Small motor drives need somewhere to put the energy of a braking load. When a hoist is lowered or a centrifuge is stopped, the motor feeds power back and the drive's DC bus rises until the drive trips. Panel builders and machine makers need an enclosed braking resistor that the drive can switch across its bus, and that turns this energy into warm air.

It is bolted to a level, non-combustible surface indoors, beside the machine. No auxiliary supply is available there. One person fits it, connects it and services it with hand tools, without unbolting it from the floor. If the drive's switching transistor sticks on, the unit must tell the supply contactor to drop out, and it must be possible to reset that signal with the enclosure closed.

We make power resistors and switchgear. We have sheet-metal, press, machining, welding and assembly shops, and regular suppliers of castings, mouldings, rolled sections, ceramics, insulation, springs, plating and electrical parts.

| Item | Target or limit |
|---|---|
| Volume | 1,000 a year |
| Cold resistance | 12 ohm ± 10% |
| Continuous power | 2.5 kW in air at 40 °C |
| Burst | full bus voltage for 5 s, within the average power |
| Bus voltage | 400 V DC; test voltage 3 kV |
| Insulation distances | clearance 5.5 mm, creepage 6.3 mm at least |
| Protection | IP20 |
| Overload signal | opening contact, adjustable from 10 to 14.4 A rms |
| Floor fixing | four M8 bolts on 380 × 270 mm, each pitch within 1 mm |
| Connections | two M8 studs tightened to 6 Nm, M6 earth stud, two M20 cable glands |
| Size over everything | 550 × 330 × 280 mm high |
| Mass | 15 kg at most |
| Factory cost | 200 dollars at most |

The designer's answer:

**Two heat loads, one piece of metal**

The continuous load is 2.5 kW. In 12 ohm that is √(2500/12) = 14.4 A rms. The burst is harder: at the low end of the tolerance, 400²/10.8 = 14.8 kW, or 74 kJ in 5 s. Air carries away little of that in the time, so the resistance metal has to store it. With no auxiliary supply there is no fan. I need mass for the burst and surface for the average, with free paths for rising air.

Wire on ceramic tubes is the obvious candidate. With alloy of 1.25 ohm mm²/m and 5 mm² of section, 12 ohm takes 48 m. As round wire, 2.5 mm thick, that has about 3,800 cm² of surface, or 0.66 W/cm², and part of it lies against the tube. Flat strip of 5 × 1 mm has a 12 mm girth, so the same metal offers about 5,800 cm² at 0.43 W/cm², most of it open to the air. I choose flat grids cut from 1 mm sheet of the iron-chromium-aluminium alloy CrAl 14 4.

Each grid is 330 × 160 mm. 39 slots, 2 mm wide and open to each long edge in turn, leave 38 tracks and a path of about 6 m, which is 1.5 ohm. Eight in series make 12 ohm. Seven would give 10.5 ohm, below the limit, and would bring the two ends out on opposite rods; an even number brings both out on the same one. The tracks weigh about 1.75 kg, so the burst warms them by 74,000/(1.75 × 460) = 92 K. I estimate 350 °C in steady running.

The grids stand on edge at 20 mm pitch, so air rises through 19 mm gaps. At 8,000 grids a year the cost aim decides the process: I estimate 9.4 dollars each from a progressive die, tool included, against 11.1 from a laser, about 14 dollars saved on each resistor. The die asks for one slot width, and I give the slots round ends.

The meander sags, and its tracks can bow sideways. Each long edge therefore gets a folded bar of 430 stainless over two 0.5 mm mica strips. It keeps the tracks in one plane, with 3.9 mm of air between the grid's edge and the bar's back; I estimate a sag of 1.3 mm hot. One end of the bar is riveted fast. The other rivet stands in an 8 mm mica washer in a 12 mm slot, so it can slide 2 mm each way, and the bar grows about 1.1 mm. At this quantity the bar is roll-formed open, then pressed shut over the mica.

**Keeping fourteen contacts tight**

Two M12 rods, 298 mm apart, carry the grids. In each gap one rod has a nickel-plated stainless ring that passes the current, and the other a steatite ring. They swap rods from gap to gap, which puts the grids in series without a single link or lead. Wound mica tubes with 1.75 mm walls insulate the rods, and a 19 mm steatite ring closes each end of each stack.

The stacks heat, cool and bed in. A plain nut at 11 Nm gives about 11/(0.2 × 0.012) = 4.6 kN, but this stretches the rod between the nuts by only 0.05 mm, so 0.2 mm of bedding would leave the stack loose. I put two nested disc springs at each end. They are pressed 0.6 mm per end, 1.2 mm per rod, so the same bedding costs about a sixth of the squeeze. The contact rings have faces of 224 mm², pressed at about 20 MPa.

If the same nuts also held the housing, that force would pass through thin sheet. Separate frame nuts hold the side plates, and the housing never loads the ceramics.

**A cool end for the cables**

Studs, cables and overload relay can't live beside grids at 350 °C. A terminal room on the side would need about 90 mm: 125 + 90 + 149 = 364 mm of width, over the 330 allowed. I put it at one end, behind a 1 mm sheet shield.

The current crosses the shield through two stainless lugs, 3 × 18 mm and 89 mm from rod to bolt. Stainless is a poor conductor of heat, which is what I want: from 350 to 100 °C it passes 16 × 54×10⁻⁶ × 250/0.089 = 2.4 W. Copper would pass over twenty times that. The lugs have 8 mm of air all round in their windows.

The power studs are brass M8 bolts in two-piece steatite bushings. A hexagon pocket holds the head, and a square spigot stops the bushing turning in its bracket. Each stud has three nuts: for the bushing, for the inner lead and for the installer's lug.

The bought relay is a bimetal type, 10 to 16 A. Its heater carries the braking current; its contact only signals, so no braking arc has to be broken in the housing. Its reset button lies 3 mm behind a hole of the cover. A loose metal pin in the wrong hole could reach a live stud, so the right hole has a plastic pin of its own, on a moulded strap outside the mesh. A cover screw in the same row, 60 mm away, holds the strap. Its free end stands 4.5 mm off the cover, enough for the 1 mm of air before the button and a 3 mm press, and springs back. The strap comes off with that screw and has to go back with it. A unit at 10.8 ohm draws 15.2 A at full power and one at 13.2 ohm only 13.8 A, so each relay is set to √(2500/R), with R as measured on its pack.

**A housing that breathes and opens**

Two side plates carry everything. They are 1.5 mm galvanised sheet, laser-cut and bent, with lips for stiffness and flanges for the floor. At 3 mm the pair would gain about 3.2 kg and take the product past 15 kg. Both plates share one outline; the entry plate has further holes for cables, earth, bracket and shield.

The cover is one U of 1 mm sheet with 5 mm square holes at 7.5 mm pitch, 44% open. A cluster punch suits that many holes. Its 14 screws pass through holes of the mesh and cut their threads in the plates' lips. With the screws out, each end springs outward past the frame under about 4 N, and the cover lifts off while the floor bolts stay in.

Below the pack a guard with 150 slots, 22 × 8 mm, lets air in. It is punched, and two small bridges are formed in it to tie down the signal cable. Galvanised sheet throughout avoids painting and gives bare zinc for bonding.

**Order of assembly**

Weld the lugs to the end grids, then fit mica, bars and rivets. Slide the sleeves on the rods, stack grids and rings, add end insulators, washers, disc springs and pack nuts, tighten to 11 Nm and measure the resistance. Run on the frame nuts, slide the shield over the lugs, and add both plates loosely. Fit earth stud and glands. Build studs and relay on the bracket, join it to the guard and screw both in. These set the width; now tighten the frame. Connect the leads, studs first, set the relay, and close the cover, with the reset strap under its screw.

**Check against the brief**

- Volume: the chosen processes suit 1,000 a year, with press tooling for the grids; the shop hours still have to be worked out.
- Resistance: about 12 ohm by calculation, midway between 10.8 and 13.2. The spread of alloy, sheet thickness and slot width has yet to be added up; each pack is measured.
- 2.5 kW continuous: to be tested. On a flat floor the guard stands only 8.5 mm up and the cover's return lips leave 4 mm beneath them, so much of the air must come through the end mesh. If the grids run too hot, the side plates must stand taller; the height limit leaves 30 mm.
- Burst: 92 K on the estimated 350 °C makes 442 °C, against 500 °C for the mica tubes and disc springs. This depends on the hottest grid, to be measured in the continuous test. Whether a warm relay rides through 37 A for 5 s without tripping is to be tested.
- Distances: met, for 5.5 mm clearance and 6.3 mm creepage. The narrowest air gap to earthed metal is 8 mm at the lug windows; the shortest path inside a bushing is over 8 mm.
- 3 kV: to be tested.
- IP20: met; the guard's slots are 8 mm wide, the mesh holes 5 mm, and the test finger is 12 mm thick.
- Overload signal: range met, 10 to 16 A. Trip time, and the relay's temperature behind the shield, are to be tested. A transistor stuck on puts 400²/12 = 13.3 kW into the grids, about 17 K/s, or 350 to 500 °C in 9 s. The relay's trip curve at 33 A must be compared with that; if it is slower, a faster device has to open the signal circuit.
- Floor fixing: met. The slots take bolts on 380 × 270 mm with 1 mm of error in either pitch: at 14 × 10.5 mm they leave each M8 bolt at least 1 mm every way. The earth stud's head overhangs one bolt, and the nuts of one rod two others, so these need a spanner, not a long socket.
- Connections: sizes met; 6 Nm on the steatite bushings is to be tested.
- Size: met, 491 × 298 × 249 mm over screw heads, reset strap, flanges and glands, within 550 × 330 × 280 mm.
- Mass: met, 12.2 kg of the 15 allowed. Shield and edge bars are the price of cool terminals and flat grids.
- Cost: not costed. The grids alone take an estimated 75 of the 200 dollars; the rest must be priced before release. Stamped grids, rolled bars, common plate outlines, galvanised sheet and one size of tapping screw serve it.

design.py (build123d, millimetres) builds the pieces and their assembly, and ends with product, the parts list, where each made piece names the folder of its shop programs. Its other words: bodies: what moves as one, the first standing still; joins: how the copies of a body hold; after: joints that move first; order: each copy with the way it comes from, and how far; yearly: how many are made in a year; spec: the ratings, loads, sizes and flows of such a product; harnesses: wires and cables with their ends, holds and runs, cut to length.

FILE: design.py
"""Housing pieces share one origin: the middle of the cover's large face, with y toward the mounting flanges."""
from math import copysign, pi

from build123d import *
from build123d.topology import SkipClean


ON_Z = (Align.CENTER, Align.CENTER, Align.MIN)
SIDES = (-1, 1)
BEND_K = 0.38
BEND_GAIN = 4 - pi / 2 * (1 + BEND_K)  # outside sizes less flat length, in thicknesses, at an inside radius of one thickness

# Cover: each bend runs through the middle of a row of holes.
COVER_T, COVER_W, COVER_RETURN = 1, 249, 9
MESH, MESH_PITCH = 5, 7.5
COLUMNS, FACE_PITCHES, END_PITCHES = 33, 64, 32
LENGTH = FACE_PITCHES * MESH_PITCH + BEND_GAIN * COVER_T
COVER_DEPTH = END_PITCHES * MESH_PITCH + BEND_GAIN * COVER_T

# Tapping screws DIN 6928 ST3.9 x 9.5 with a flat end; those of the cover stand in its outer columns
SCREW_D, SCREW_L, SCREW_PITCH, SCREW_AF, SCREW_HEAD = 3.9, 9.5, 1.3, 5.5, 3.4
COLLAR_D, COLLAR_T, INDENT_D, INDENT_H = 8.3, 0.6, 4.4, 0.4
PILOT, CLEARANCE = 3.1, 4.5
SCREW_X = (COLUMNS - 1) / 2 * MESH_PITCH
FACE_SCREWS_Z = [row * MESH_PITCH for row in (-26, 0, 26)]
END_SCREWS_Y = [COVER_DEPTH / 2 + row * MESH_PITCH for row in (-10, 11)]

# Side plates
T = 1.5
WIDTH, HEIGHT = 250, 246
OUTER_X, INNER_X, END_Z = WIDTH / 2, WIDTH / 2 - T, LENGTH / 2 - COVER_T
LIP, LIP_START, LIP_END, EAR_Z = 10, 16, 233, 238.5
RELIEF_W, RELIEF_Z = 2, 235
FLANGE_W, FLANGE_L, FLANGE_R = 24, 456, 5
FIX_X, FIX_PITCH, FIX_SLOT = 137, 380, (14, 10.5)  # the slots take M8 bolts on 380 x 270
SPARE_D, SPARE_HOLES = 4.5, [(213, -182), (222, -204)]
TAB_X, TAB_W, TAB_L, TAB_Y, TAB_SCREW_Z = 107, 16, 22, 236, 226  # tabs that carry the guard
GLAND_HOLE, GLANDS = 20.3, [(163, -216), (205, -216)]  # gland hole M20, for the power and the trip cable
M6_HOLE, EARTH = 6.6, (184, -189)  # earth stud M6

# Tie rods M12
ROD_D, ROD_L, ROD_HOLE = 12, 290, 13
ROD_Y, ROD_PITCH, PACK_Z = 111, 298, 26
RODS_Z = [PACK_Z + s * ROD_PITCH / 2 for s in SIDES]

# Grids of resistance alloy CrAl 14 4 (1.4725, 1.25 ohm mm2/m): 38 tracks of 5 x 1 give 6 m and 1.5 ohm; eight lie in series
GRIDS, GRID_PITCH = 8, 20
GRID_L, GRID_W, GRID_T, GRID_R = 330, 160, 1, 2
TRACK, SLOT_W, SLOTS = 5, 2, 39
GRID_SLOTS = [((i - SLOTS // 2) * (TRACK + SLOT_W), (-1) ** i * TRACK) for i in range(SLOTS)]
EYE_D, EYE_SLOT = 17, 19  # one eye is slotted for the spread of the rod pitch; the meander takes up its own growth
SPACER_L = GRID_PITCH - GRID_T
CERAMIC_D, CERAMIC_BORE, CERAMIC_EDGE = 30, 17, 0.5
CONTACT_D, CONTACT_BORE, CONTACT_EDGE = 25, 17, 0.3
SLEEVE_D, SLEEVE_BORE, SLEEVE_L = 16, 12.5, 184  # 1 shorter than its stack, so that it never takes the clamping force
LUG_T, LUG_D, LUG_W, LUG_REACH = 3, 28, 18, 89  # the tail cools to about 100 C at its bolt, behind the heat shield
PACK_X = ((GRIDS - 1) * GRID_PITCH + GRID_T) / 2

# Edge bars: an open channel, pressed shut to a stop over two flat mica strips, with air between its back and the grid's edge for the meander's sag.
# One end is riveted to the grid, and so is live; the other rivet stands in a mica washer that slides in a slot of the grid
MICA_T, MICA_W, MICA_L = 0.5, 18, 316
BAR_T, BAR_LEG, BAR_L, EDGE_GAP = 1, 13.5, 310, 3
RIVET_D, RIVET_HEAD, RIVET_HOLE = 3, (5.3, 1.8), 3.2
MICA_WASHER, WASHER_SLOT = (8, RIVET_HOLE, GRID_T), (12, 8.3)
RIVETS_X, RIVET_Y = [s * ROD_PITCH / 2 for s in SIDES], GRID_W / 2 + EDGE_GAP - MICA_W / 2
BAR_GAP = GRID_T + 2 * MICA_T
RIVET_GRIP = BAR_GAP + 2 * BAR_T

# Heat shield: parts the terminal room from the pack; its forked ears are clamped to the side plates on the lower rod
SHIELD_T, SHIELD_Z, SHIELD_Y, SHIELD_EAR = 1, -150, (10, 220), 40
LUG_AIR, WINDOW_R = 8, 3
WINDOW, WINDOW_X = (LUG_T + 2 * LUG_AIR, LUG_W + 2 * LUG_AIR), PACK_X + LUG_T / 2
FORK_DEPTH = SHIELD_Z + SHIELD_EAR - RODS_Z[0]
SHIELD_SCREW = (30, RODS_Z[0])  # keeps it from turning about the rod as the nuts are tightened

# Guard and terminal bracket
GUARD_W, GUARD_L, GUARD_RIM = 246, 472, 15
VENT, VENT_PITCH, VENT_COUNT, VENT_Z = (22, 8), (35, 15), (10, 15), 38
BRIDGE_L, BRIDGE_W, BRIDGE_H, BRIDGES_X, BRIDGE_Z = 24, 5, 4, (70, 5), GLANDS[1][1]  # the trip cable is tied down to these, clear of the studs
BRACKET_Z, BRACKET_H, BRACKET_LEG, BRACKET_END, BRACKET_NOTCH = -172, 80, 20, -105, 6
BRACKET_SCREW_Z = BRACKET_Z + 12
FOOT_SCREWS_X, EAR_SCREWS_Y = (-90, 0, 100), (170, 210)

# Power studs M8 in steatite bushings: a hexagon pocket holds the head, and a square spigot the bushing
STUDS_X, STUD_Y, STUD_L = (30, 66), 190, 60
BUSH_D, BUSH_H, CAP_H, BUSH_BORE = 28, 12, 13, 8.5
POCKET_AF, POCKET_H = 13.4, 5.5
SPIGOT_W, SPIGOT_R, SPIGOT_L, SPIGOT_HOLE, SOCKET_H = 14, 2, 8, 14.5, 6.5
CUSHION = (BUSH_D, 19, 0.5)  # between steatite and steel

# Relay: it faces the cover's end, and its reset button is pressed through a hole of the mesh
RELAY_X, RELAY_Y, RELAY_BODY, RELAY_NOSE = -8 * MESH_PITCH, 191.5, (60, 45, 46), (34, 45, 62)
RELAY_FOOT, RELAY_FIX, RELAY_PORT = (84, 45, 3), 73, 38
RELAY_WELLS, RELAY_DIAL_Y, RELAY_RESET_Y = (47, 15), -8, 12

# Reset strap: a cover screw holds it outside the mesh; its free end springs, and its pin ends 1 short of the relay's reset button
STRAP_T, STRAP_W, STRAP_RISE, STRAP_STEP, STRAP_EDGE = 1.5, 10, 4.5, 8, 0.5
STRAP_REACH, STRAP_PIN = SCREW_X + RELAY_X, (4, 2.9)  # pin: diameter, depth below the cover's outer face

# Standard parts
NUTS = {6: (10, 5.2), 8: (13, 6.8), 12: (18, 10.8)}  # ISO 4032: across flats, height
HEADS = {6: 4, 8: 5.3}  # ISO 4017
WASHERS = {6: (18, 6.4, 1.6), 8: (16, 8.4, 1.6), 12: (20, 13, 2)}  # ISO 7093, 7089, 7092: outside, bore, thickness
LOCK_WASHERS = {8: (14.8, 8.1, 2), 12: (21.1, 12.2, 2.5)}  # DIN 127 B
CONICAL_WASHER = (14, 6.4, 1.5)  # DIN 6796 M6, pressed flat from 2 high
PACK_WASHER = (37, 13, 3)  # ISO 7093
END_WASHER = (30, 17, LUG_T)  # ISO 7089 M16; backs the end grids on the rod without lugs
RINGS = {6: (11, 6.5, 16), 8: (14, 8.4, 19)}  # ring terminals DIN 46234 for 2.5 to 6 mm2: palm, hole, reach
RING_T, BARREL_D, BARREL_BORE, BARREL_L = 1, 5.6, 3.6, 6
TOOTHED_WASHER = (11, 6.4, 0.7)  # DIN 6797 A
DISC_D, DISC_BORE, DISC_T, DISC_FREE, DISC_FITTED = 34, 12.3, 1.5, 2.5, 1.9  # DIN 2093
DISCS = 2  # nested at each end of a stack: 11 Nm on the pack nut gives 4.6 kN cold and 5.5 kN hot
LUG_BOLT_L, EARTH_STUD_L = 16, 20
GLAND_D, GLAND_AF, GLAND_H, GLAND_THREAD, GLAND_BORE, GLAND_NUT = 20, 24, 24, 7, 13, 3


def bend(plane, corner, legs, span, t=T):
    """A right-angle bend in sheet: its outside corner and signed legs in the plane, and its span along the normal."""
    a, b = legs
    u, v = copysign(t, a), copysign(t, b)
    with BuildPart() as part:
        with BuildSketch(plane.offset(min(span))) as section:
            with Locations(corner):
                Polygon((0, 0), (a, 0), (a, v), (u, v), (u, b), (0, b), align=None)
            outside, inside = section.vertices().sort_by_distance(corner)[:2]
            fillet(inside, t)
            fillet(section.vertices().sort_by_distance(outside)[0], 2 * t)
        extrude(amount=max(span) - min(span), dir=plane.z_dir)
    return part.part


def ring(d, bore, height, edge=0):
    with BuildPart() as part:
        Cylinder(d / 2, height, align=ON_Z)
        Hole(bore / 2)
        if edge:
            chamfer(part.edges().filter_by(GeomType.CIRCLE), edge)
    return part.part


def hexagon(af, height):
    with BuildPart() as part:
        Cylinder(0.58 * af, height, align=ON_Z)
        chamfer(part.edges().filter_by(GeomType.CIRCLE), 0.05 * af)
        with BuildSketch():
            RegularPolygon(af / 2, 6, major_radius=False)
        extrude(amount=height, mode=Mode.INTERSECT)
    return part.part


def perforated(plane, pitches):
    """The cover's panel between two bends."""
    holes = [at * Wire.make_rect(MESH, MESH) for at in GridLocations(MESH_PITCH, MESH_PITCH, COLUMNS, pitches - 1)]
    return plane * Solid.extrude(Face(Wire.make_rect(COVER_W, pitches * MESH_PITCH - MESH), holes), (0, 0, COVER_T))


def make_cover():
    reach, span = (MESH + BEND_GAIN * COVER_T) / 2, (-COVER_W / 2, COVER_W / 2)
    with BuildPart() as bends:  # two corners and two return lips, each with its row of holes
        for s in SIDES:
            add(bend(Plane.YZ, (0, s * LENGTH / 2), (reach, -s * reach), span, COVER_T))
            add(bend(Plane.YZ, (COVER_DEPTH, s * LENGTH / 2), (-reach, -s * COVER_RETURN), span, COVER_T))
            with Locations((0, COVER_DEPTH / 2, s * LENGTH / 2)), GridLocations(MESH_PITCH, COVER_DEPTH, COLUMNS, 2):
                Box(MESH, 2 * reach, 2 * reach, mode=Mode.SUBTRACT)
    large = perforated(Plane.XZ.offset(-COVER_T), FACE_PITCHES)
    ends = [perforated(Plane((0, COVER_DEPTH / 2, z)), END_PITCHES) for z in (-LENGTH / 2, END_Z)]
    with SkipClean():
        return bends.part.fuse(large, *ends, glue=True)


def housing_plate():
    """What both side plates have in common, on the +x side."""
    with BuildPart() as plate:
        add(bend(Plane.XY, (OUTER_X, COVER_T), (-LIP, LIP_START - RELIEF_W - COVER_T), (0, EAR_Z)))  # long lip
        add(bend(Plane.XY, (INNER_X, HEIGHT), (FLANGE_W + T, LIP_END - HEIGHT), (0, FLANGE_L / 2)))  # mounting flange
        fillet(plate.edges().filter_by(Axis.Y).group_by(Axis.X)[-1].sort_by(Axis.Z)[-1], FLANGE_R)
        add(bend(Plane.ZX, (END_Z, OUTER_X), (-END_Z, -LIP), (LIP_START, LIP_END)))  # web and end lip
        with BuildSketch(Plane.YZ.offset(INNER_X)):  # web up to the relief between the lips
            with Locations((LIP_START, 0)):
                Rectangle(RELIEF_W, EAR_Z, align=(Align.MAX, Align.MIN))
            with Locations((LIP_START - RELIEF_W / 2, END_Z)):
                SlotOverall(2 * (END_Z - RELIEF_Z), RELIEF_W, rotation=90, mode=Mode.SUBTRACT)
        extrude(amount=T)
        add(bend(Plane.YZ, (TAB_Y, END_Z), (-TAB_L, -TAB_L), (TAB_X - TAB_W / 2, TAB_X + TAB_W / 2)))
        with BuildSketch(Plane.XZ.offset(-HEIGHT)):
            with Locations((FIX_X, FIX_PITCH / 2)):
                SlotOverall(*FIX_SLOT)
            with Locations((TAB_X, TAB_SCREW_Z)):
                Circle(PILOT / 2)
        extrude(amount=HEIGHT - LIP_END, mode=Mode.SUBTRACT)
        with Locations([(SCREW_X, y, END_Z) for y in END_SCREWS_Y]):
            Hole(PILOT / 2, T)
        mirror(about=Plane.XY)
        with Locations(Plane.XZ.offset(-COVER_T)), Locations([(SCREW_X, z) for z in FACE_SCREWS_Z]):
            Hole(PILOT / 2, T)
        with BuildSketch(Plane.YZ.offset(INNER_X)):
            with Locations([(ROD_Y, z) for z in RODS_Z]):
                Circle(ROD_HOLE / 2)
            with Locations(SPARE_HOLES):
                Circle(SPARE_D / 2)
        extrude(amount=T, mode=Mode.SUBTRACT)
    return plate.part


def make_side_plate():
    return mirror(housing_plate(), Plane.YZ)


def make_entry_plate():
    with BuildPart() as plate:
        add(housing_plate())
        with BuildSketch(Plane.YZ.offset(INNER_X)):  # glands, earth stud, and screws of bracket and shield
            with Locations(GLANDS):
                Circle(GLAND_HOLE / 2)
            with Locations(EARTH):
                Circle(M6_HOLE / 2)
            with Locations([(y, BRACKET_SCREW_Z) for y in EAR_SCREWS_Y] + [SHIELD_SCREW]):
                Circle(CLEARANCE / 2)
        extrude(amount=T, mode=Mode.SUBTRACT)
    return plate.part


def make_guard():
    with BuildPart() as guard:
        add(bend(Plane.XY, (GUARD_W / 2, TAB_Y + T), (-GUARD_W / 2, -GUARD_RIM), (-GUARD_L / 2, GUARD_L / 2)))
        mirror(about=Plane.YZ)
        with BuildSketch(Plane.ZX.offset(TAB_Y)):
            with Locations((VENT_Z, 0)), GridLocations(*VENT_PITCH, *VENT_COUNT):
                SlotOverall(*VENT)
            with GridLocations(2 * TAB_SCREW_Z, 2 * TAB_X, 2, 2):
                Circle(CLEARANCE / 2)
            with Locations([(BRACKET_SCREW_Z, x) for x in FOOT_SCREWS_X]):
                Circle(CLEARANCE / 2)
        extrude(amount=T, mode=Mode.SUBTRACT)
        for x in BRIDGES_X:
            for face, mode in ((TAB_Y, Mode.ADD), (TAB_Y + T, Mode.SUBTRACT)):
                with BuildSketch(Plane((x, face, BRIDGE_Z), x_dir=(-1, 0, 0))):
                    Trapezoid(BRIDGE_L, BRIDGE_H, 45, align=(Align.CENTER, Align.MIN))
                extrude(amount=BRIDGE_W / 2, both=True, mode=mode)
    return guard.part


def make_heat_shield():
    with BuildPart() as shield:
        add(bend(Plane.ZX, (SHIELD_Z, INNER_X), (SHIELD_EAR, -INNER_X), SHIELD_Y, SHIELD_T))
        with BuildSketch(Plane.XY.offset(SHIELD_Z)), Locations((WINDOW_X, ROD_Y)):
            RectangleRounded(*WINDOW, WINDOW_R)
        extrude(amount=SHIELD_T, mode=Mode.SUBTRACT)
        with BuildSketch(Plane.YZ.offset(INNER_X)), Locations((ROD_Y, SHIELD_Z + SHIELD_EAR)):
            SlotCenterToCenter(2 * FORK_DEPTH, ROD_HOLE, rotation=90)
        extrude(amount=-SHIELD_T, mode=Mode.SUBTRACT)
        mirror(about=Plane.YZ)
        with Locations(Plane.YZ.offset(INNER_X)), Locations(SHIELD_SCREW):
            Hole(PILOT / 2, SHIELD_T)
    return shield.part


def make_terminal_bracket():
    with BuildPart() as bracket:
        add(bend(Plane.YZ, (TAB_Y, BRACKET_Z), (-BRACKET_H, BRACKET_LEG), (BRACKET_END, INNER_X - BRACKET_NOTCH)))
        add(bend(Plane.ZX, (BRACKET_Z, INNER_X), (BRACKET_LEG, -BRACKET_NOTCH), (TAB_Y - BRACKET_H, TAB_Y - GUARD_RIM)))
        with BuildSketch(Plane.XY.offset(BRACKET_Z)), Locations([(x, STUD_Y) for x in STUDS_X]):
            RectangleRounded(SPIGOT_HOLE, SPIGOT_HOLE, SPIGOT_R)
        extrude(amount=T, mode=Mode.SUBTRACT)
        with Locations((RELAY_X, RELAY_Y, BRACKET_Z + T)), GridLocations(RELAY_FIX, 0, 2, 1):
            Hole(PILOT / 2, T)
        with Locations(Plane.ZX.offset(TAB_Y)), Locations([(BRACKET_SCREW_Z, x) for x in FOOT_SCREWS_X]):
            Hole(PILOT / 2, T)
        with Locations(Plane.YZ.offset(INNER_X)), Locations([(y, BRACKET_SCREW_Z) for y in EAR_SCREWS_Y]):
            Hole(PILOT / 2, T)
    return bracket.part


def make_grid():
    with BuildPart() as grid:
        with BuildSketch():
            RectangleRounded(GRID_L, GRID_W, GRID_R)
            with Locations(GRID_SLOTS):
                SlotOverall(GRID_W, SLOT_W, rotation=90, mode=Mode.SUBTRACT)  # open to each long edge in turn
            with Locations((-ROD_PITCH / 2, 0)):
                Circle(EYE_D / 2, mode=Mode.SUBTRACT)
            with Locations((ROD_PITCH / 2, 0)):
                SlotOverall(EYE_SLOT, EYE_D, mode=Mode.SUBTRACT)
            with Locations([(RIVETS_X[0], s * RIVET_Y) for s in SIDES]):
                Circle(RIVET_HOLE / 2, mode=Mode.SUBTRACT)
            with Locations([(RIVETS_X[1], s * RIVET_Y) for s in SIDES]):
                SlotOverall(*WASHER_SLOT, mode=Mode.SUBTRACT)
        extrude(amount=GRID_T / 2, both=True)
    return grid.part


def make_mica_strip():
    with BuildPart() as strip:
        Box(MICA_L, MICA_W, MICA_T)
        with Locations([(x, 0) for x in RIVETS_X]):
            Hole(RIVET_HOLE / 2)
    return strip.part


def make_edge_bar(flare=0):  # flare: degrees that each leg stands open until it is fitted
    with BuildPart() as bar:
        with BuildSketch(), Locations((0, (BAR_GAP + BAR_T) / 2)):
            Rectangle(BAR_L, BAR_T)
        revolve(axis=Axis.X, revolution_arc=90 - flare)
        extrude(bar.faces().sort_by(Axis.Y)[0], amount=BAR_LEG)
        mirror(about=Plane.XY)
        with Locations([(x, -MICA_W / 2) for x in RIVETS_X]):
            Hole(RIVET_HOLE / 2)
    return bar.part


def make_rod_sleeve():
    return ring(SLEEVE_D, SLEEVE_BORE, SLEEVE_L)


def make_ceramic_spacer():
    return ring(CERAMIC_D, CERAMIC_BORE, SPACER_L, CERAMIC_EDGE)


def make_contact_spacer():
    return ring(CONTACT_D, CONTACT_BORE, SPACER_L, CONTACT_EDGE)


def make_terminal_lug():
    with BuildPart() as lug:
        with BuildSketch():
            with Locations((-LUG_REACH / 2, 0)):
                SlotCenterToCenter(LUG_REACH, LUG_W)
            Circle(LUG_D / 2)
            fillet(vertices().filter_by_position(Axis.X, -LUG_D / 2, 0), LUG_T)
            Circle(EYE_D / 2, mode=Mode.SUBTRACT)
            with Locations((-LUG_REACH, 0)):
                Circle(M6_HOLE / 2, mode=Mode.SUBTRACT)
        extrude(amount=LUG_T)
    return lug.part


def make_bushing():
    with BuildPart() as bushing:
        Cylinder(BUSH_D / 2, BUSH_H, align=ON_Z)
        chamfer(bushing.edges().filter_by(GeomType.CIRCLE), CERAMIC_EDGE)
        with BuildSketch(Plane.XY.offset(BUSH_H)):
            RectangleRounded(SPIGOT_W, SPIGOT_W, SPIGOT_R)
        extrude(amount=SPIGOT_L)
        Hole(BUSH_BORE / 2)
        chamfer(bushing.edges().group_by(Axis.Z)[-1], CERAMIC_EDGE)
        with BuildSketch():
            RegularPolygon(POCKET_AF / 2, 6, major_radius=False)
            fillet(vertices(), CERAMIC_EDGE)
        extrude(amount=POCKET_H, mode=Mode.SUBTRACT)
    return bushing.part


def make_bushing_cap():
    with BuildPart() as cap:
        add(ring(BUSH_D, BUSH_BORE, CAP_H, CERAMIC_EDGE))
        with BuildSketch():
            RectangleRounded(SPIGOT_HOLE, SPIGOT_HOLE, SPIGOT_R)
        extrude(amount=SOCKET_H, mode=Mode.SUBTRACT)
    return cap.part


def make_overload_relay():
    with BuildPart() as relay:
        for size in (RELAY_FOOT, RELAY_BODY, RELAY_NOSE):
            Box(*size, align=ON_Z)
        with GridLocations(RELAY_FIX, 0, 2, 1):
            Hole(CLEARANCE / 2)
        with Locations((0, 0, RELAY_BODY[2])), GridLocations(*RELAY_WELLS, 2, 2, align=(Align.CENTER, Align.MIN)):
            Hole(3.5, 3)  # screw wells of the heater and of contact 95-96
        with Locations((0, RELAY_DIAL_Y, RELAY_NOSE[2])):
            Cylinder(7, 2, align=ON_Z)  # current dial
        with Locations((0, RELAY_RESET_Y, RELAY_NOSE[2])):
            Cylinder(4, 3, align=ON_Z)  # reset button
    return relay.part


def make_reset_strap():
    end, step, top = STRAP_W / 2, STRAP_STEP + STRAP_T, STRAP_RISE + STRAP_T
    with BuildPart() as strap:
        with BuildSketch(Plane.XZ):
            Polygon((-end, 0), (step, 0), (step, STRAP_RISE), (STRAP_REACH + end, STRAP_RISE),
                    (STRAP_REACH + end, top), (STRAP_STEP, top), (STRAP_STEP, STRAP_T), (-end, STRAP_T), align=None)
            fillet(vertices(), STRAP_EDGE)
        extrude(amount=STRAP_W / 2, both=True)
        Hole(CLEARANCE / 2)
        with Locations((STRAP_REACH, 0, STRAP_RISE)):
            Cylinder(STRAP_PIN[0] / 2, STRAP_RISE + STRAP_PIN[1], align=(Align.CENTER, Align.CENTER, Align.MAX))
    return strap.part


def make_ring_terminal(d):
    palm, hole, reach = RINGS[d]
    with BuildPart() as terminal:
        Cylinder(palm / 2, RING_T, align=ON_Z)
        Box(reach - BARREL_L + 1, BARREL_D - 1, RING_T, align=(Align.MIN, Align.CENTER, Align.MIN))
        Hole(hole / 2)
        with Locations(Plane((reach, 0, BARREL_D / 2 + 0.1), z_dir=(-1, 0, 0))):
            add(ring(BARREL_D, BARREL_BORE, BARREL_L))
    return terminal.part


def make_tie_rod():
    with BuildPart() as rod:
        Cylinder(ROD_D / 2, ROD_L, align=(Align.CENTER, Align.CENTER, Align.MAX))
        chamfer(rod.edges().filter_by(GeomType.CIRCLE), 1)
    return rod.part


def make_rivet():  # as set
    radius, height = RIVET_HEAD[0] / 2, RIVET_HEAD[1]
    with BuildPart() as rivet:
        with Locations((0, 0, (height**2 - radius**2) / (2 * height))):
            Sphere((height**2 + radius**2) / (2 * height))
        split(bisect_by=Plane.XY)
        mirror(about=Plane.XY.offset(-RIVET_GRIP / 2))
        Cylinder(RIVET_D / 2, RIVET_GRIP, align=(Align.CENTER, Align.CENTER, Align.MAX))
    return rivet.part


def make_nut(d, af, height):
    with BuildPart() as nut:
        add(hexagon(af, height))
        Hole(d / 2)
    return nut.part


def make_bolt(d, length):
    with BuildPart() as bolt:
        add(hexagon(NUTS[d][0], HEADS[d]))
        Cylinder(d / 2, length, align=(Align.CENTER, Align.CENTER, Align.MAX))
    return bolt.part


def make_lock_washer(d):
    outside, _, t = LOCK_WASHERS[d]
    with BuildPart() as washer:
        add(ring(*LOCK_WASHERS[d]))
        with Locations(Location((-outside / 2, 0, t / 2), (30, 0, 0))):
            Box(outside / 2, 0.5, 4 * t, mode=Mode.SUBTRACT)
    return washer.part


def make_toothed_washer():
    with BuildPart() as washer:
        add(ring(*TOOTHED_WASHER))
        with PolarLocations(TOOTHED_WASHER[0] / 2, 8):
            Box(2.4, 1.6, 2, mode=Mode.SUBTRACT)
    return washer.part


def make_disc_spring():  # pressed from DISC_FREE to DISC_FITTED by its nut
    with BuildPart() as disc:
        with BuildSketch(Plane.XZ):
            Polygon((DISC_D / 2, 0), (DISC_D / 2, DISC_T), (DISC_BORE / 2, DISC_FITTED), (DISC_BORE / 2, DISC_FITTED - DISC_T), align=None)
        revolve(axis=Axis.Z)
    return disc.part


def make_screw():
    with BuildPart() as screw:
        add(hexagon(SCREW_AF, SCREW_HEAD))
        Cylinder(COLLAR_D / 2, COLLAR_T, align=ON_Z)
        Cylinder(SCREW_D / 2, SCREW_L, align=(Align.CENTER, Align.CENTER, Align.MAX))
        chamfer(screw.edges().sort_by(Axis.Z)[0], 1)
        with Locations((0, 0, SCREW_HEAD)):
            Hole(INDENT_D / 2, INDENT_H)
    return screw.part


def make_gland():  # body, seal and dome nut as one
    with BuildPart() as gland:
        with Locations((0, 0, -GLAND_THREAD)):
            Cylinder(GLAND_D / 2, GLAND_THREAD + GLAND_H, align=ON_Z)
        fillet(gland.edges().sort_by(Axis.Z)[-1], 3)
        add(hexagon(GLAND_AF, GLAND_H / 4))
        with Locations((0, 0, GLAND_H / 3)):
            add(hexagon(GLAND_AF, GLAND_H / 2))
        Hole(GLAND_BORE / 2)
    return gland.part


LIFT = LENGTH / 2 + STRAP_RISE + STRAP_T  # the reset strap stands out farthest at the lower end
HOUSING = Location((0, 0, LIFT))
LEFT, RIGHT, FRONT, BACK, DOWN, UP = (-1, 0, 0), (1, 0, 0), (0, -1, 0), (0, 1, 0), (0, 0, -1), (0, 0, 1)


def point(x, y, z):
    return (x, y, z + LIFT)


def seat(x, y, z, way):
    """A place in the housing whose z axis points the given way."""
    return Plane(point(x, y, z), x_dir=UP if way[0] else RIGHT, z_dir=way).location


def over(seats, height):
    """The next layer of a stack."""
    return [s * Pos(0, 0, height) for s in seats]


GRIDS_X = [(i - (GRIDS - 1) / 2) * GRID_PITCH for i in range(GRIDS)]
grid_seats = [seat(x, ROD_Y, PACK_Z, RIGHT) for x in GRIDS_X]
edge_seats = [g * Rot(turn, 0, 0) * Pos(0, RIVET_Y) for g in grid_seats for turn in (0, 180)]
# Contact and ceramic spacers change rods at each gap, which puts the grids in series.
contact_seats = [seat(x + GRID_T / 2, ROD_Y, RODS_Z[1 - i % 2], RIGHT) for i, x in enumerate(GRIDS_X[:-1])]
ceramic_seats = [seat(x + GRID_T / 2, ROD_Y, RODS_Z[i % 2], RIGHT) for i, x in enumerate(GRIDS_X[:-1])]
rod_ends = [seat(0, ROD_Y, z, way) for z in RODS_Z for way in (LEFT, RIGHT)]
insulator_seats = over(rod_ends, PACK_X + LUG_T)
disc_seats = over(insulator_seats, SPACER_L + PACK_WASHER[2])
inner_seats = over(rod_ends[:2], INNER_X - SHIELD_T) + over(rod_ends[2:], INNER_X)
outer_seats = over(rod_ends, OUTER_X)
LUG_BOLT_Z = RODS_Z[0] - LUG_REACH
m6_heads = [seat(s * PACK_X, ROD_Y, LUG_BOLT_Z, (-s, 0, 0)) for s in SIDES] + [seat(OUTER_X, *EARTH, RIGHT)]
earth_seat = [seat(INNER_X, *EARTH, LEFT)]
m6_seats = [seat(s * (PACK_X + LUG_T + RING_T), ROD_Y, LUG_BOLT_Z, (s, 0, 0)) for s in SIDES]
m6_seats += over(earth_seat, TOOTHED_WASHER[2] + NUTS[6][1])
stud_seats = [seat(x, STUD_Y, BRACKET_Z, DOWN) for x in STUDS_X]
bushing_seats = over(stud_seats, -T - CUSHION[2] - BUSH_H)
LOCKED = {d: WASHERS[d][2] + LOCK_WASHERS[d][2] for d in LOCK_WASHERS}
CAP_TOP, M8_SET = CUSHION[2] + CAP_H, LOCKED[8] + NUTS[8][1]
STUD_RING = CAP_TOP + M8_SET
# Three nuts on a stud: for the bushing, for the inner lead, and for the installer's lug.
m8_seats = [at for height in (CAP_TOP, STUD_RING + RING_T, STUD_RING + RING_T + M8_SET) for at in over(stud_seats, height)]
ring_seats = {  # the lead leaves along x; on the studs the barrel lies toward the bracket, clear of the spanner and the installer's lug
    6: [Plane(point(s * (PACK_X + LUG_T), ROD_Y, LUG_BOLT_Z), BACK, (s, 0, 0)) for s in SIDES],
    8: [Plane(point(x, STUD_Y, BRACKET_Z - STUD_RING - RING_T), way, UP) for x, way in zip(STUDS_X, (LEFT, FRONT))],
}
relay_seat = seat(RELAY_X, RELAY_Y, BRACKET_Z, DOWN) * Rot(0, 0, 180)  # its signal screws lie next to the guard
screw_seats = [seat(x, TAB_Y + T, BRACKET_SCREW_Z, BACK) for x in FOOT_SCREWS_X]
screw_seats += [seat(RELAY_X + s * RELAY_FIX / 2, RELAY_Y, BRACKET_Z - RELAY_FOOT[2], DOWN) for s in SIDES]
screw_seats += [seat(s * TAB_X, TAB_Y + T, e * TAB_SCREW_Z, BACK) for s in SIDES for e in SIDES]
screw_seats += [seat(OUTER_X, y, BRACKET_SCREW_Z, RIGHT) for y in EAR_SCREWS_Y] + [seat(OUTER_X, *SHIELD_SCREW, RIGHT)]
cover_seats = [seat(s * SCREW_X, 0, z, FRONT) for s in SIDES for z in FACE_SCREWS_Z]
cover_seats += [seat(s * SCREW_X, y, e * LENGTH / 2, (0, 0, e)) for e in SIDES for s in SIDES for y in END_SCREWS_Y]
strap_seat = cover_seats[7]  # in the same row of the mesh as the relay's reset button
cover_seats[7] = strap_seat * Pos(0, 0, STRAP_T)

if __name__ == "__main__":
    grid, mica_strip, edge_bar, rivet, screw = make_grid(), make_mica_strip(), make_edge_bar(), make_rivet(), make_screw()
    nut = {d: make_nut(d, *NUTS[d]) for d in NUTS}
    assembly = Compound(children=[
        HOUSING * make_side_plate(),  # Side plate-1
        HOUSING * make_entry_plate(),  # Entry plate-1
        HOUSING * make_cover(),  # Cover-1
        HOUSING * make_guard(),  # Guard-1
        HOUSING * make_heat_shield(),  # Heat shield-1
        HOUSING * make_terminal_bracket(),  # Terminal bracket-1
        *[at * grid for at in grid_seats],  # Grid
        *[at * Pos(0, 0, s * (GRID_T + MICA_T) / 2) * mica_strip for at in edge_seats for s in SIDES],  # Mica strip
        *[at * Pos(RIVETS_X[1], 0, -GRID_T / 2) * ring(*MICA_WASHER) for at in edge_seats],  # Mica washer
        *[at * Pos(0, MICA_W / 2) * edge_bar for at in edge_seats],  # Edge bar
        *[at * Pos(x, 0, RIVET_GRIP / 2) * rivet for at in edge_seats for x in RIVETS_X],  # Rivet
        *[at * make_tie_rod() for at in over(rod_ends[1::2], ROD_L / 2)],  # Tie rod
        *[at * make_rod_sleeve() for at in over(rod_ends[1::2], -SLEEVE_L / 2)],  # Rod sleeve
        *[at * make_contact_spacer() for at in contact_seats],  # Contact spacer
        *[at * make_ceramic_spacer() for at in ceramic_seats + insulator_seats],  # Ceramic spacer
        *[at * make_terminal_lug() for at in over(rod_ends[:2], PACK_X)],  # Terminal lug
        *[at * ring(*END_WASHER) for at in over(rod_ends[2:], PACK_X)],  # End washer
        *[at * ring(*PACK_WASHER) for at in over(insulator_seats, SPACER_L)],  # Pack washer
        *[at * make_disc_spring() for i in range(DISCS) for at in over(disc_seats, i * DISC_T)],  # Disc spring
        *[at * nut[12] for at in over(disc_seats, (DISCS - 1) * DISC_T + DISC_FITTED)],  # Pack nut
        *[at * nut[12] for at in over(inner_seats, -NUTS[12][1])],  # Nut M12
        *[at * ring(*WASHERS[12]) for at in outer_seats],  # Washer M12
        *[at * make_lock_washer(12) for at in over(outer_seats, WASHERS[12][2])],  # Lock washer M12
        *[at * nut[12] for at in over(outer_seats, LOCKED[12])],  # Nut M12
        *[at * make_bushing() for at in bushing_seats],  # Bushing
        *[at * ring(*CUSHION) for at in over(bushing_seats, BUSH_H) + stud_seats],  # Cushion washer
        *[at * make_bushing_cap() for at in over(stud_seats, CUSHION[2])],  # Bushing cap
        *[at * Rot(180, 0, 0) * make_bolt(8, STUD_L) for at in over(bushing_seats, POCKET_H)],  # Power stud
        *[at * ring(*WASHERS[8]) for at in m8_seats],  # Washer M8
        *[at * make_lock_washer(8) for at in over(m8_seats, WASHERS[8][2])],  # Lock washer M8
        *[at * nut[8] for at in over(m8_seats, LOCKED[8])],  # Nut M8
        *[at * make_bolt(6, LUG_BOLT_L) for at in m6_heads[:2]],  # Lug bolt
        m6_heads[2] * make_bolt(6, EARTH_STUD_L),  # Earth stud-1
        earth_seat[0] * make_toothed_washer(),  # Toothed washer-1
        *[at * ring(*WASHERS[6]) for at in m6_seats],  # Washer M6
        *[at * ring(*CONICAL_WASHER) for at in over(m6_seats, WASHERS[6][2])],  # Lock washer M6
        *[at * nut[6] for at in over(m6_seats, WASHERS[6][2] + CONICAL_WASHER[2]) + over(earth_seat, TOOTHED_WASHER[2])],  # Nut M6
        *[at * make_ring_terminal(6) for at in ring_seats[6]],  # Ring terminal M6
        *[at * make_ring_terminal(8) for at in ring_seats[8]],  # Ring terminal M8
        relay_seat * make_overload_relay(),  # Overload relay-1
        strap_seat * make_reset_strap(),  # Reset strap-1
        *[seat(OUTER_X, y, z, RIGHT) * make_gland() for y, z in GLANDS],  # Gland
        *[seat(INNER_X, y, z, LEFT) * make_nut(GLAND_D, GLAND_AF, GLAND_NUT) for y, z in GLANDS],  # Gland nut
        *[at * screw for at in screw_seats],  # Screw
        *[at * screw for at in cover_seats],  # Cover screw
    ])


def copies(name, *numbers):
    return [f"{name}-{n}" for n in numbers]


def put(way, travel, *layers):
    """One step for each layer (a name and its copy numbers), all coming the same way."""
    return [{"put": copies(*layer), "from": way, "travel": travel} for layer in layers]


def made(name, material, finish, **more):
    return {name: {"folder": name.lower().replace(" ", "_"), "material": material, "finish": finish, **more}}


def ring_end(on, d, n):
    palm = ring_seats[d][n - 1]
    mouth = palm.from_local_coords((RINGS[d][2], 0, BARREL_D / 2))
    return {"on": on, "drawn": f"Ring terminal M{d}-{n}", "by": f"ring M{d}", "at": mouth, "out": palm.x_dir, "row": palm.z_dir}


def thread(male, d, pitch, length):
    return [{"male": male, "d": d, "pitch": pitch, "from": [0, 0, 0], "to": [0, 0, length]}]


order = [{"put": copies("Tie rod", 1, 2)}, *put(RIGHT, ROD_L, ("Rod sleeve", 1, 2))]
for n in range(1, GRIDS + 1):
    edging = {1: put(LEFT, 10, ("Terminal lug", 1)), GRIDS: put(RIGHT, 10, ("Terminal lug", 2))}.get(n, [])
    edging += put(LEFT, 10, ("Mica strip", 4 * n - 3, 4 * n)) + put(RIGHT, 10, ("Mica washer", 2 * n - 1, 2 * n), ("Mica strip", 4 * n - 2, 4 * n - 1))
    edging += put(FRONT, 25, ("Edge bar", 2 * n - 1)) + put(BACK, 25, ("Edge bar", 2 * n)) + put(RIGHT, 10, ("Rivet", *range(4 * n - 3, 4 * n + 1)))
    order += [{"group": f"grid {n}", "steps": [{"put": [f"Grid-{n}"]}, *edging]}, {"put": [f"@grid {n}"], "from": RIGHT, "travel": ROD_L}]
    if n < GRIDS:
        order += put(RIGHT, ROD_L, ("Contact spacer", n), ("Ceramic spacer", n))
for n, way in enumerate((LEFT, RIGHT), 1):
    order += put(way, 100, ("End washer", n), ("Ceramic spacer", GRIDS - 1 + n, GRIDS + 1 + n), ("Pack washer", n, n + 2),
                 *[("Disc spring", n + 4 * i, n + 4 * i + 2) for i in range(DISCS)], ("Pack nut", n, n + 2), ("Nut M12", n, n + 2))
order += put(DOWN, 120, ("Heat shield", 1))
for n, way, plate in ((1, LEFT, "Side plate"), (2, RIGHT, "Entry plate")):  # shield and guard set the width; the frame nuts are tightened after them
    order += put(way, 100, (plate, 1), ("Washer M12", n, n + 2), ("Lock washer M12", n, n + 2), ("Nut M12", n + 4, n + 6))
order += [
    *put(RIGHT, 30, ("Screw", 12), ("Earth stud", 1), ("Gland", 1, 2)),
    *put(LEFT, 22, ("Toothed washer", 1), ("Nut M6", 4), ("Washer M6", 3), ("Lock washer M6", 3), ("Nut M6", 3), ("Gland nut", 1, 2)),
    {"group": "terminals", "steps": [
        {"put": ["Terminal bracket-1"]},
        *put(UP, 70, ("Cushion washer", 1, 2), ("Bushing", 1, 2), ("Power stud", 1, 2)),
        *put(DOWN, 60, ("Cushion washer", 3, 4), ("Bushing cap", 1, 2), ("Washer M8", 1, 2), ("Lock washer M8", 1, 2), ("Nut M8", 1, 2)),
        *put(DOWN, 70, ("Overload relay", 1), ("Screw", 4, 5)),
        *put(BACK, 30, ("Guard", 1), ("Screw", 1, 2, 3))]},
    {"put": ["@terminals"], "from": BACK, "travel": 100},
    *put(BACK, 20, ("Screw", 6, 7, 8, 9)),
    *put(RIGHT, 20, ("Screw", 10, 11)),
    # The leads go over the studs first; their other rings are then laid on the lugs, and the bolts pushed through.
    *put(DOWN, 40, ("Ring terminal M8", 1, 2), *[(name, n, n + 1) for n in (3, 5) for name in ("Washer M8", "Lock washer M8", "Nut M8")]),
    *put(LEFT, 5, ("Ring terminal M6", 1)),
    *put(RIGHT, 5, ("Ring terminal M6", 2)),
    *put(RIGHT, 20, ("Lug bolt", 1)),
    *put(LEFT, 20, ("Lug bolt", 2), ("Washer M6", 1), ("Lock washer M6", 1), ("Nut M6", 1)),
    *put(RIGHT, 20, ("Washer M6", 2), ("Lock washer M6", 2), ("Nut M6", 2)),
    *put(LEFT, ROD_L, ("Cover", 1)),
    *put(FRONT, 20, ("Cover screw", *range(1, 7))),
    *put(DOWN, 20, ("Reset strap", 1), ("Cover screw", *range(7, 11))),
    *put(UP, 20, ("Cover screw", *range(11, 15))),
]

AMPS = 14.4  # rms at the rated power in 12 ohm; each relay is set for the measured resistance of its pack
LEAD = "4 mm2 white silicone"
GALVANISED = ("galvanised steel DX51D", "zinc steel")
STAINLESS = ("stainless steel 304", "stainless steel")
STEATITE = ("ceramic steatite", "#e6dfc0 ceramic")
MICA = ("mica sheet", "#8d8672 mica")
BONDED_MICA = {"material": MICA[0], "finish": MICA[1]}
PLATED = {"material": "zinc steel", "finish": "zinc steel"}
BRASS = {"material": "brass", "finish": "brass"}
TAPPING_SCREW = {"bought": "hexagon collar tapping screw DIN 6928 F ST3.9 x 9.5", **PLATED, "threads": thread(True, SCREW_D, -SCREW_PITCH, -SCREW_L)}
GLAND = {"bought": "brass cable gland M20 x 1.5, cable 7 to 13 mm, IP68", "material": "brass", "finish": "nickel-plated"}
PORT_Z = BRACKET_Z - RELAY_PORT
ROUND_RELAY = point(RELAY_X - 51, RELAY_Y - 20, PORT_Z)  # where the second lead is led

product = {
    "name": "Enclosed steel-grid braking resistor 12 ohm 2.5 kW",
    "yearly": 1000,
    "pieces": {
        **made("Side plate", *GALVANISED),
        **made("Entry plate", *GALVANISED),
        **made("Cover", *GALVANISED),
        **made("Guard", *GALVANISED),
        **made("Heat shield", *GALVANISED),
        **made("Terminal bracket", *GALVANISED),
        **made("Grid", "kanthal FeCrAl", "dark grey steel"),  # grade CrAl 14 4, 1.4725
        **made("Mica strip", *MICA),
        **made("Edge bar", "stainless steel 430", "stainless steel", set=True),  # ferritic, so that it grows like the grid
        **made("Contact spacer", "stainless steel 304", "nickel-plated"),
        **made("Ceramic spacer", *STEATITE),
        **made("Terminal lug", *STAINLESS),
        **made("Bushing", *STEATITE),
        **made("Bushing cap", *STEATITE),
        **made("Reset strap", "PA6-GF30 V0", "dark grey plastic"),
        "Tie rod": {"bought": f"ROD M12x{ROD_L}"},
        "Rivet": {"bought": f"RIVET {RIVET_D}x{RIVET_GRIP:g}", "material": "stainless steel 304"},
        "Rod sleeve": {"bought": f"wound mica tube {SLEEVE_D} x {SLEEVE_BORE} x {SLEEVE_L}, silicone-bonded, 500 C", **BONDED_MICA},
        "Mica washer": {"bought": "mica washer {} x {} x {}".format(*MICA_WASHER), **BONDED_MICA},
        "Cushion washer": {"bought": "soft mica washer {} x {} x {}".format(*CUSHION), **BONDED_MICA},
        "Pack nut": {"bought": "ISO4032 M12"},
        "End washer": {"bought": "ISO7089 M16", "material": "stainless steel 304"},
        "Pack washer": {"bought": "large washer ISO7093 M12, 37 x 3", **PLATED},
        "Disc spring": {"bought": f"disc spring DIN 2093, {DISC_D} x {DISC_BORE} x {DISC_T}, free height {DISC_FREE}, 2760 N, for 500 C",
                        "material": "spring steel X22CrMoV12-1", "finish": "blackened steel"},
        **{f"Nut M{d}": {"bought": f"ISO4032 M{d}", **(BRASS if d == 8 else PLATED)} for d in NUTS},
        "Washer M6": {"bought": "large washer ISO7093 M6, 18 x 1.6", **PLATED},
        "Washer M8": {"bought": "ISO7089 M8"},
        "Washer M12": {"bought": "small washer ISO7092 M12, 20 x 2", **PLATED},
        "Lock washer M6": {"bought": "conical spring washer M6, DIN 6796", **PLATED},
        **{f"Lock washer M{d}": {"bought": f"spring lock washer M{d}, DIN 127 B", **PLATED} for d in LOCK_WASHERS},
        "Power stud": {"bought": f"ISO4017 M8x{STUD_L}", **BRASS},
        "Lug bolt": {"bought": f"ISO4017 M6x{LUG_BOLT_L}"},
        "Earth stud": {"bought": f"ISO4017 M6x{EARTH_STUD_L}"},
        "Toothed washer": {"bought": "toothed lock washer M6, DIN 6797 A", **PLATED},
        **{f"Ring terminal M{d}": {"bought": f"bare ring terminal DIN 46234, 2.5 to 6 mm2, M{d}", "material": "copper, nickel-plated", "finish": "nickel-plated"} for d in ring_seats},
        "Overload relay": {"bought": "bimetal thermal overload relay, 1 pole, 10 to 16 A, 690 V, break contact 2 A", "material": "PA6-GF30 V0", "finish": "dark grey plastic", "grams": 170},
        "Gland": {**GLAND, "threads": thread(True, GLAND_D, 1.5, -GLAND_THREAD)},
        "Gland nut": {**GLAND, "bought": "brass gland locknut M20 x 1.5", "threads": thread(False, GLAND_D, 1.5, GLAND_NUT)},
        "Screw": TAPPING_SCREW,
        "Cover screw": TAPPING_SCREW,
    },
    "bodies": {"frame": []},
    "joins": [["Terminal lug-1", "Grid-1", "weld"], ["Terminal lug-2", f"Grid-{GRIDS}", "weld"]],  # TIG, on both sides of the eye
    "harnesses": [{  # first stud, relay, the eight grids, second stud
        "name": "Leads",
        "after": "Ring terminal M6-2",  # the ring terminals are crimped on at the bench and go in with their leads
        "ends": {
            **{f"lug{n}": ring_end(f"Terminal lug-{n}", 6, n) for n in (1, 2)},
            **{f"stud{n}": ring_end(f"Power stud-{n}", 8, n) for n in (1, 2)},
            **{f"relay{n}": {"on": "Overload relay-1", "by": "ferrule", "at": point(RELAY_X + s * RELAY_BODY[0] / 2, RELAY_Y, PORT_Z), "out": (s, 0, 0)}
               for n, s in enumerate(SIDES, 1)},
        },
        "runs": [["stud1", 42, "relay2"], ["relay1", 90, ROUND_RELAY, "lug1"], ["lug2", 52, "stud2"]],
        "wires": [["R+", "stud1.1", "relay2.1", LEAD, AMPS], ["R1", "relay1.1", "lug1.1", LEAD, AMPS], ["R-", "lug2.1", "stud2.1", LEAD, AMPS]],
    }],
    "order": order,
    "spec": {
        "volts": 400, "watts": 2500, "amps": AMPS, "ohms": 12, "hz": 0, "ka": 5, "watts_lost": 2500, "cooling": "AN", "ip": 20, "grams": 12200,
        "size": [WIDTH + 2 * FLANGE_W, HEIGHT, LIFT + LENGTH / 2 + SCREW_HEAD],
        "hot": {name: 350 for name in copies("Grid", *range(1, GRIDS + 1))},
        "mates": [["Power stud-1", "stud M8"], ["Power stud-2", "stud M8"], ["Earth stud-1", "stud M6"], ["Entry plate-1", "gland hole M20"],
                  ["Side plate-1", f"holes {FIX_PITCH}"], ["Entry plate-1", f"holes {FIX_PITCH}"]],
    },
}
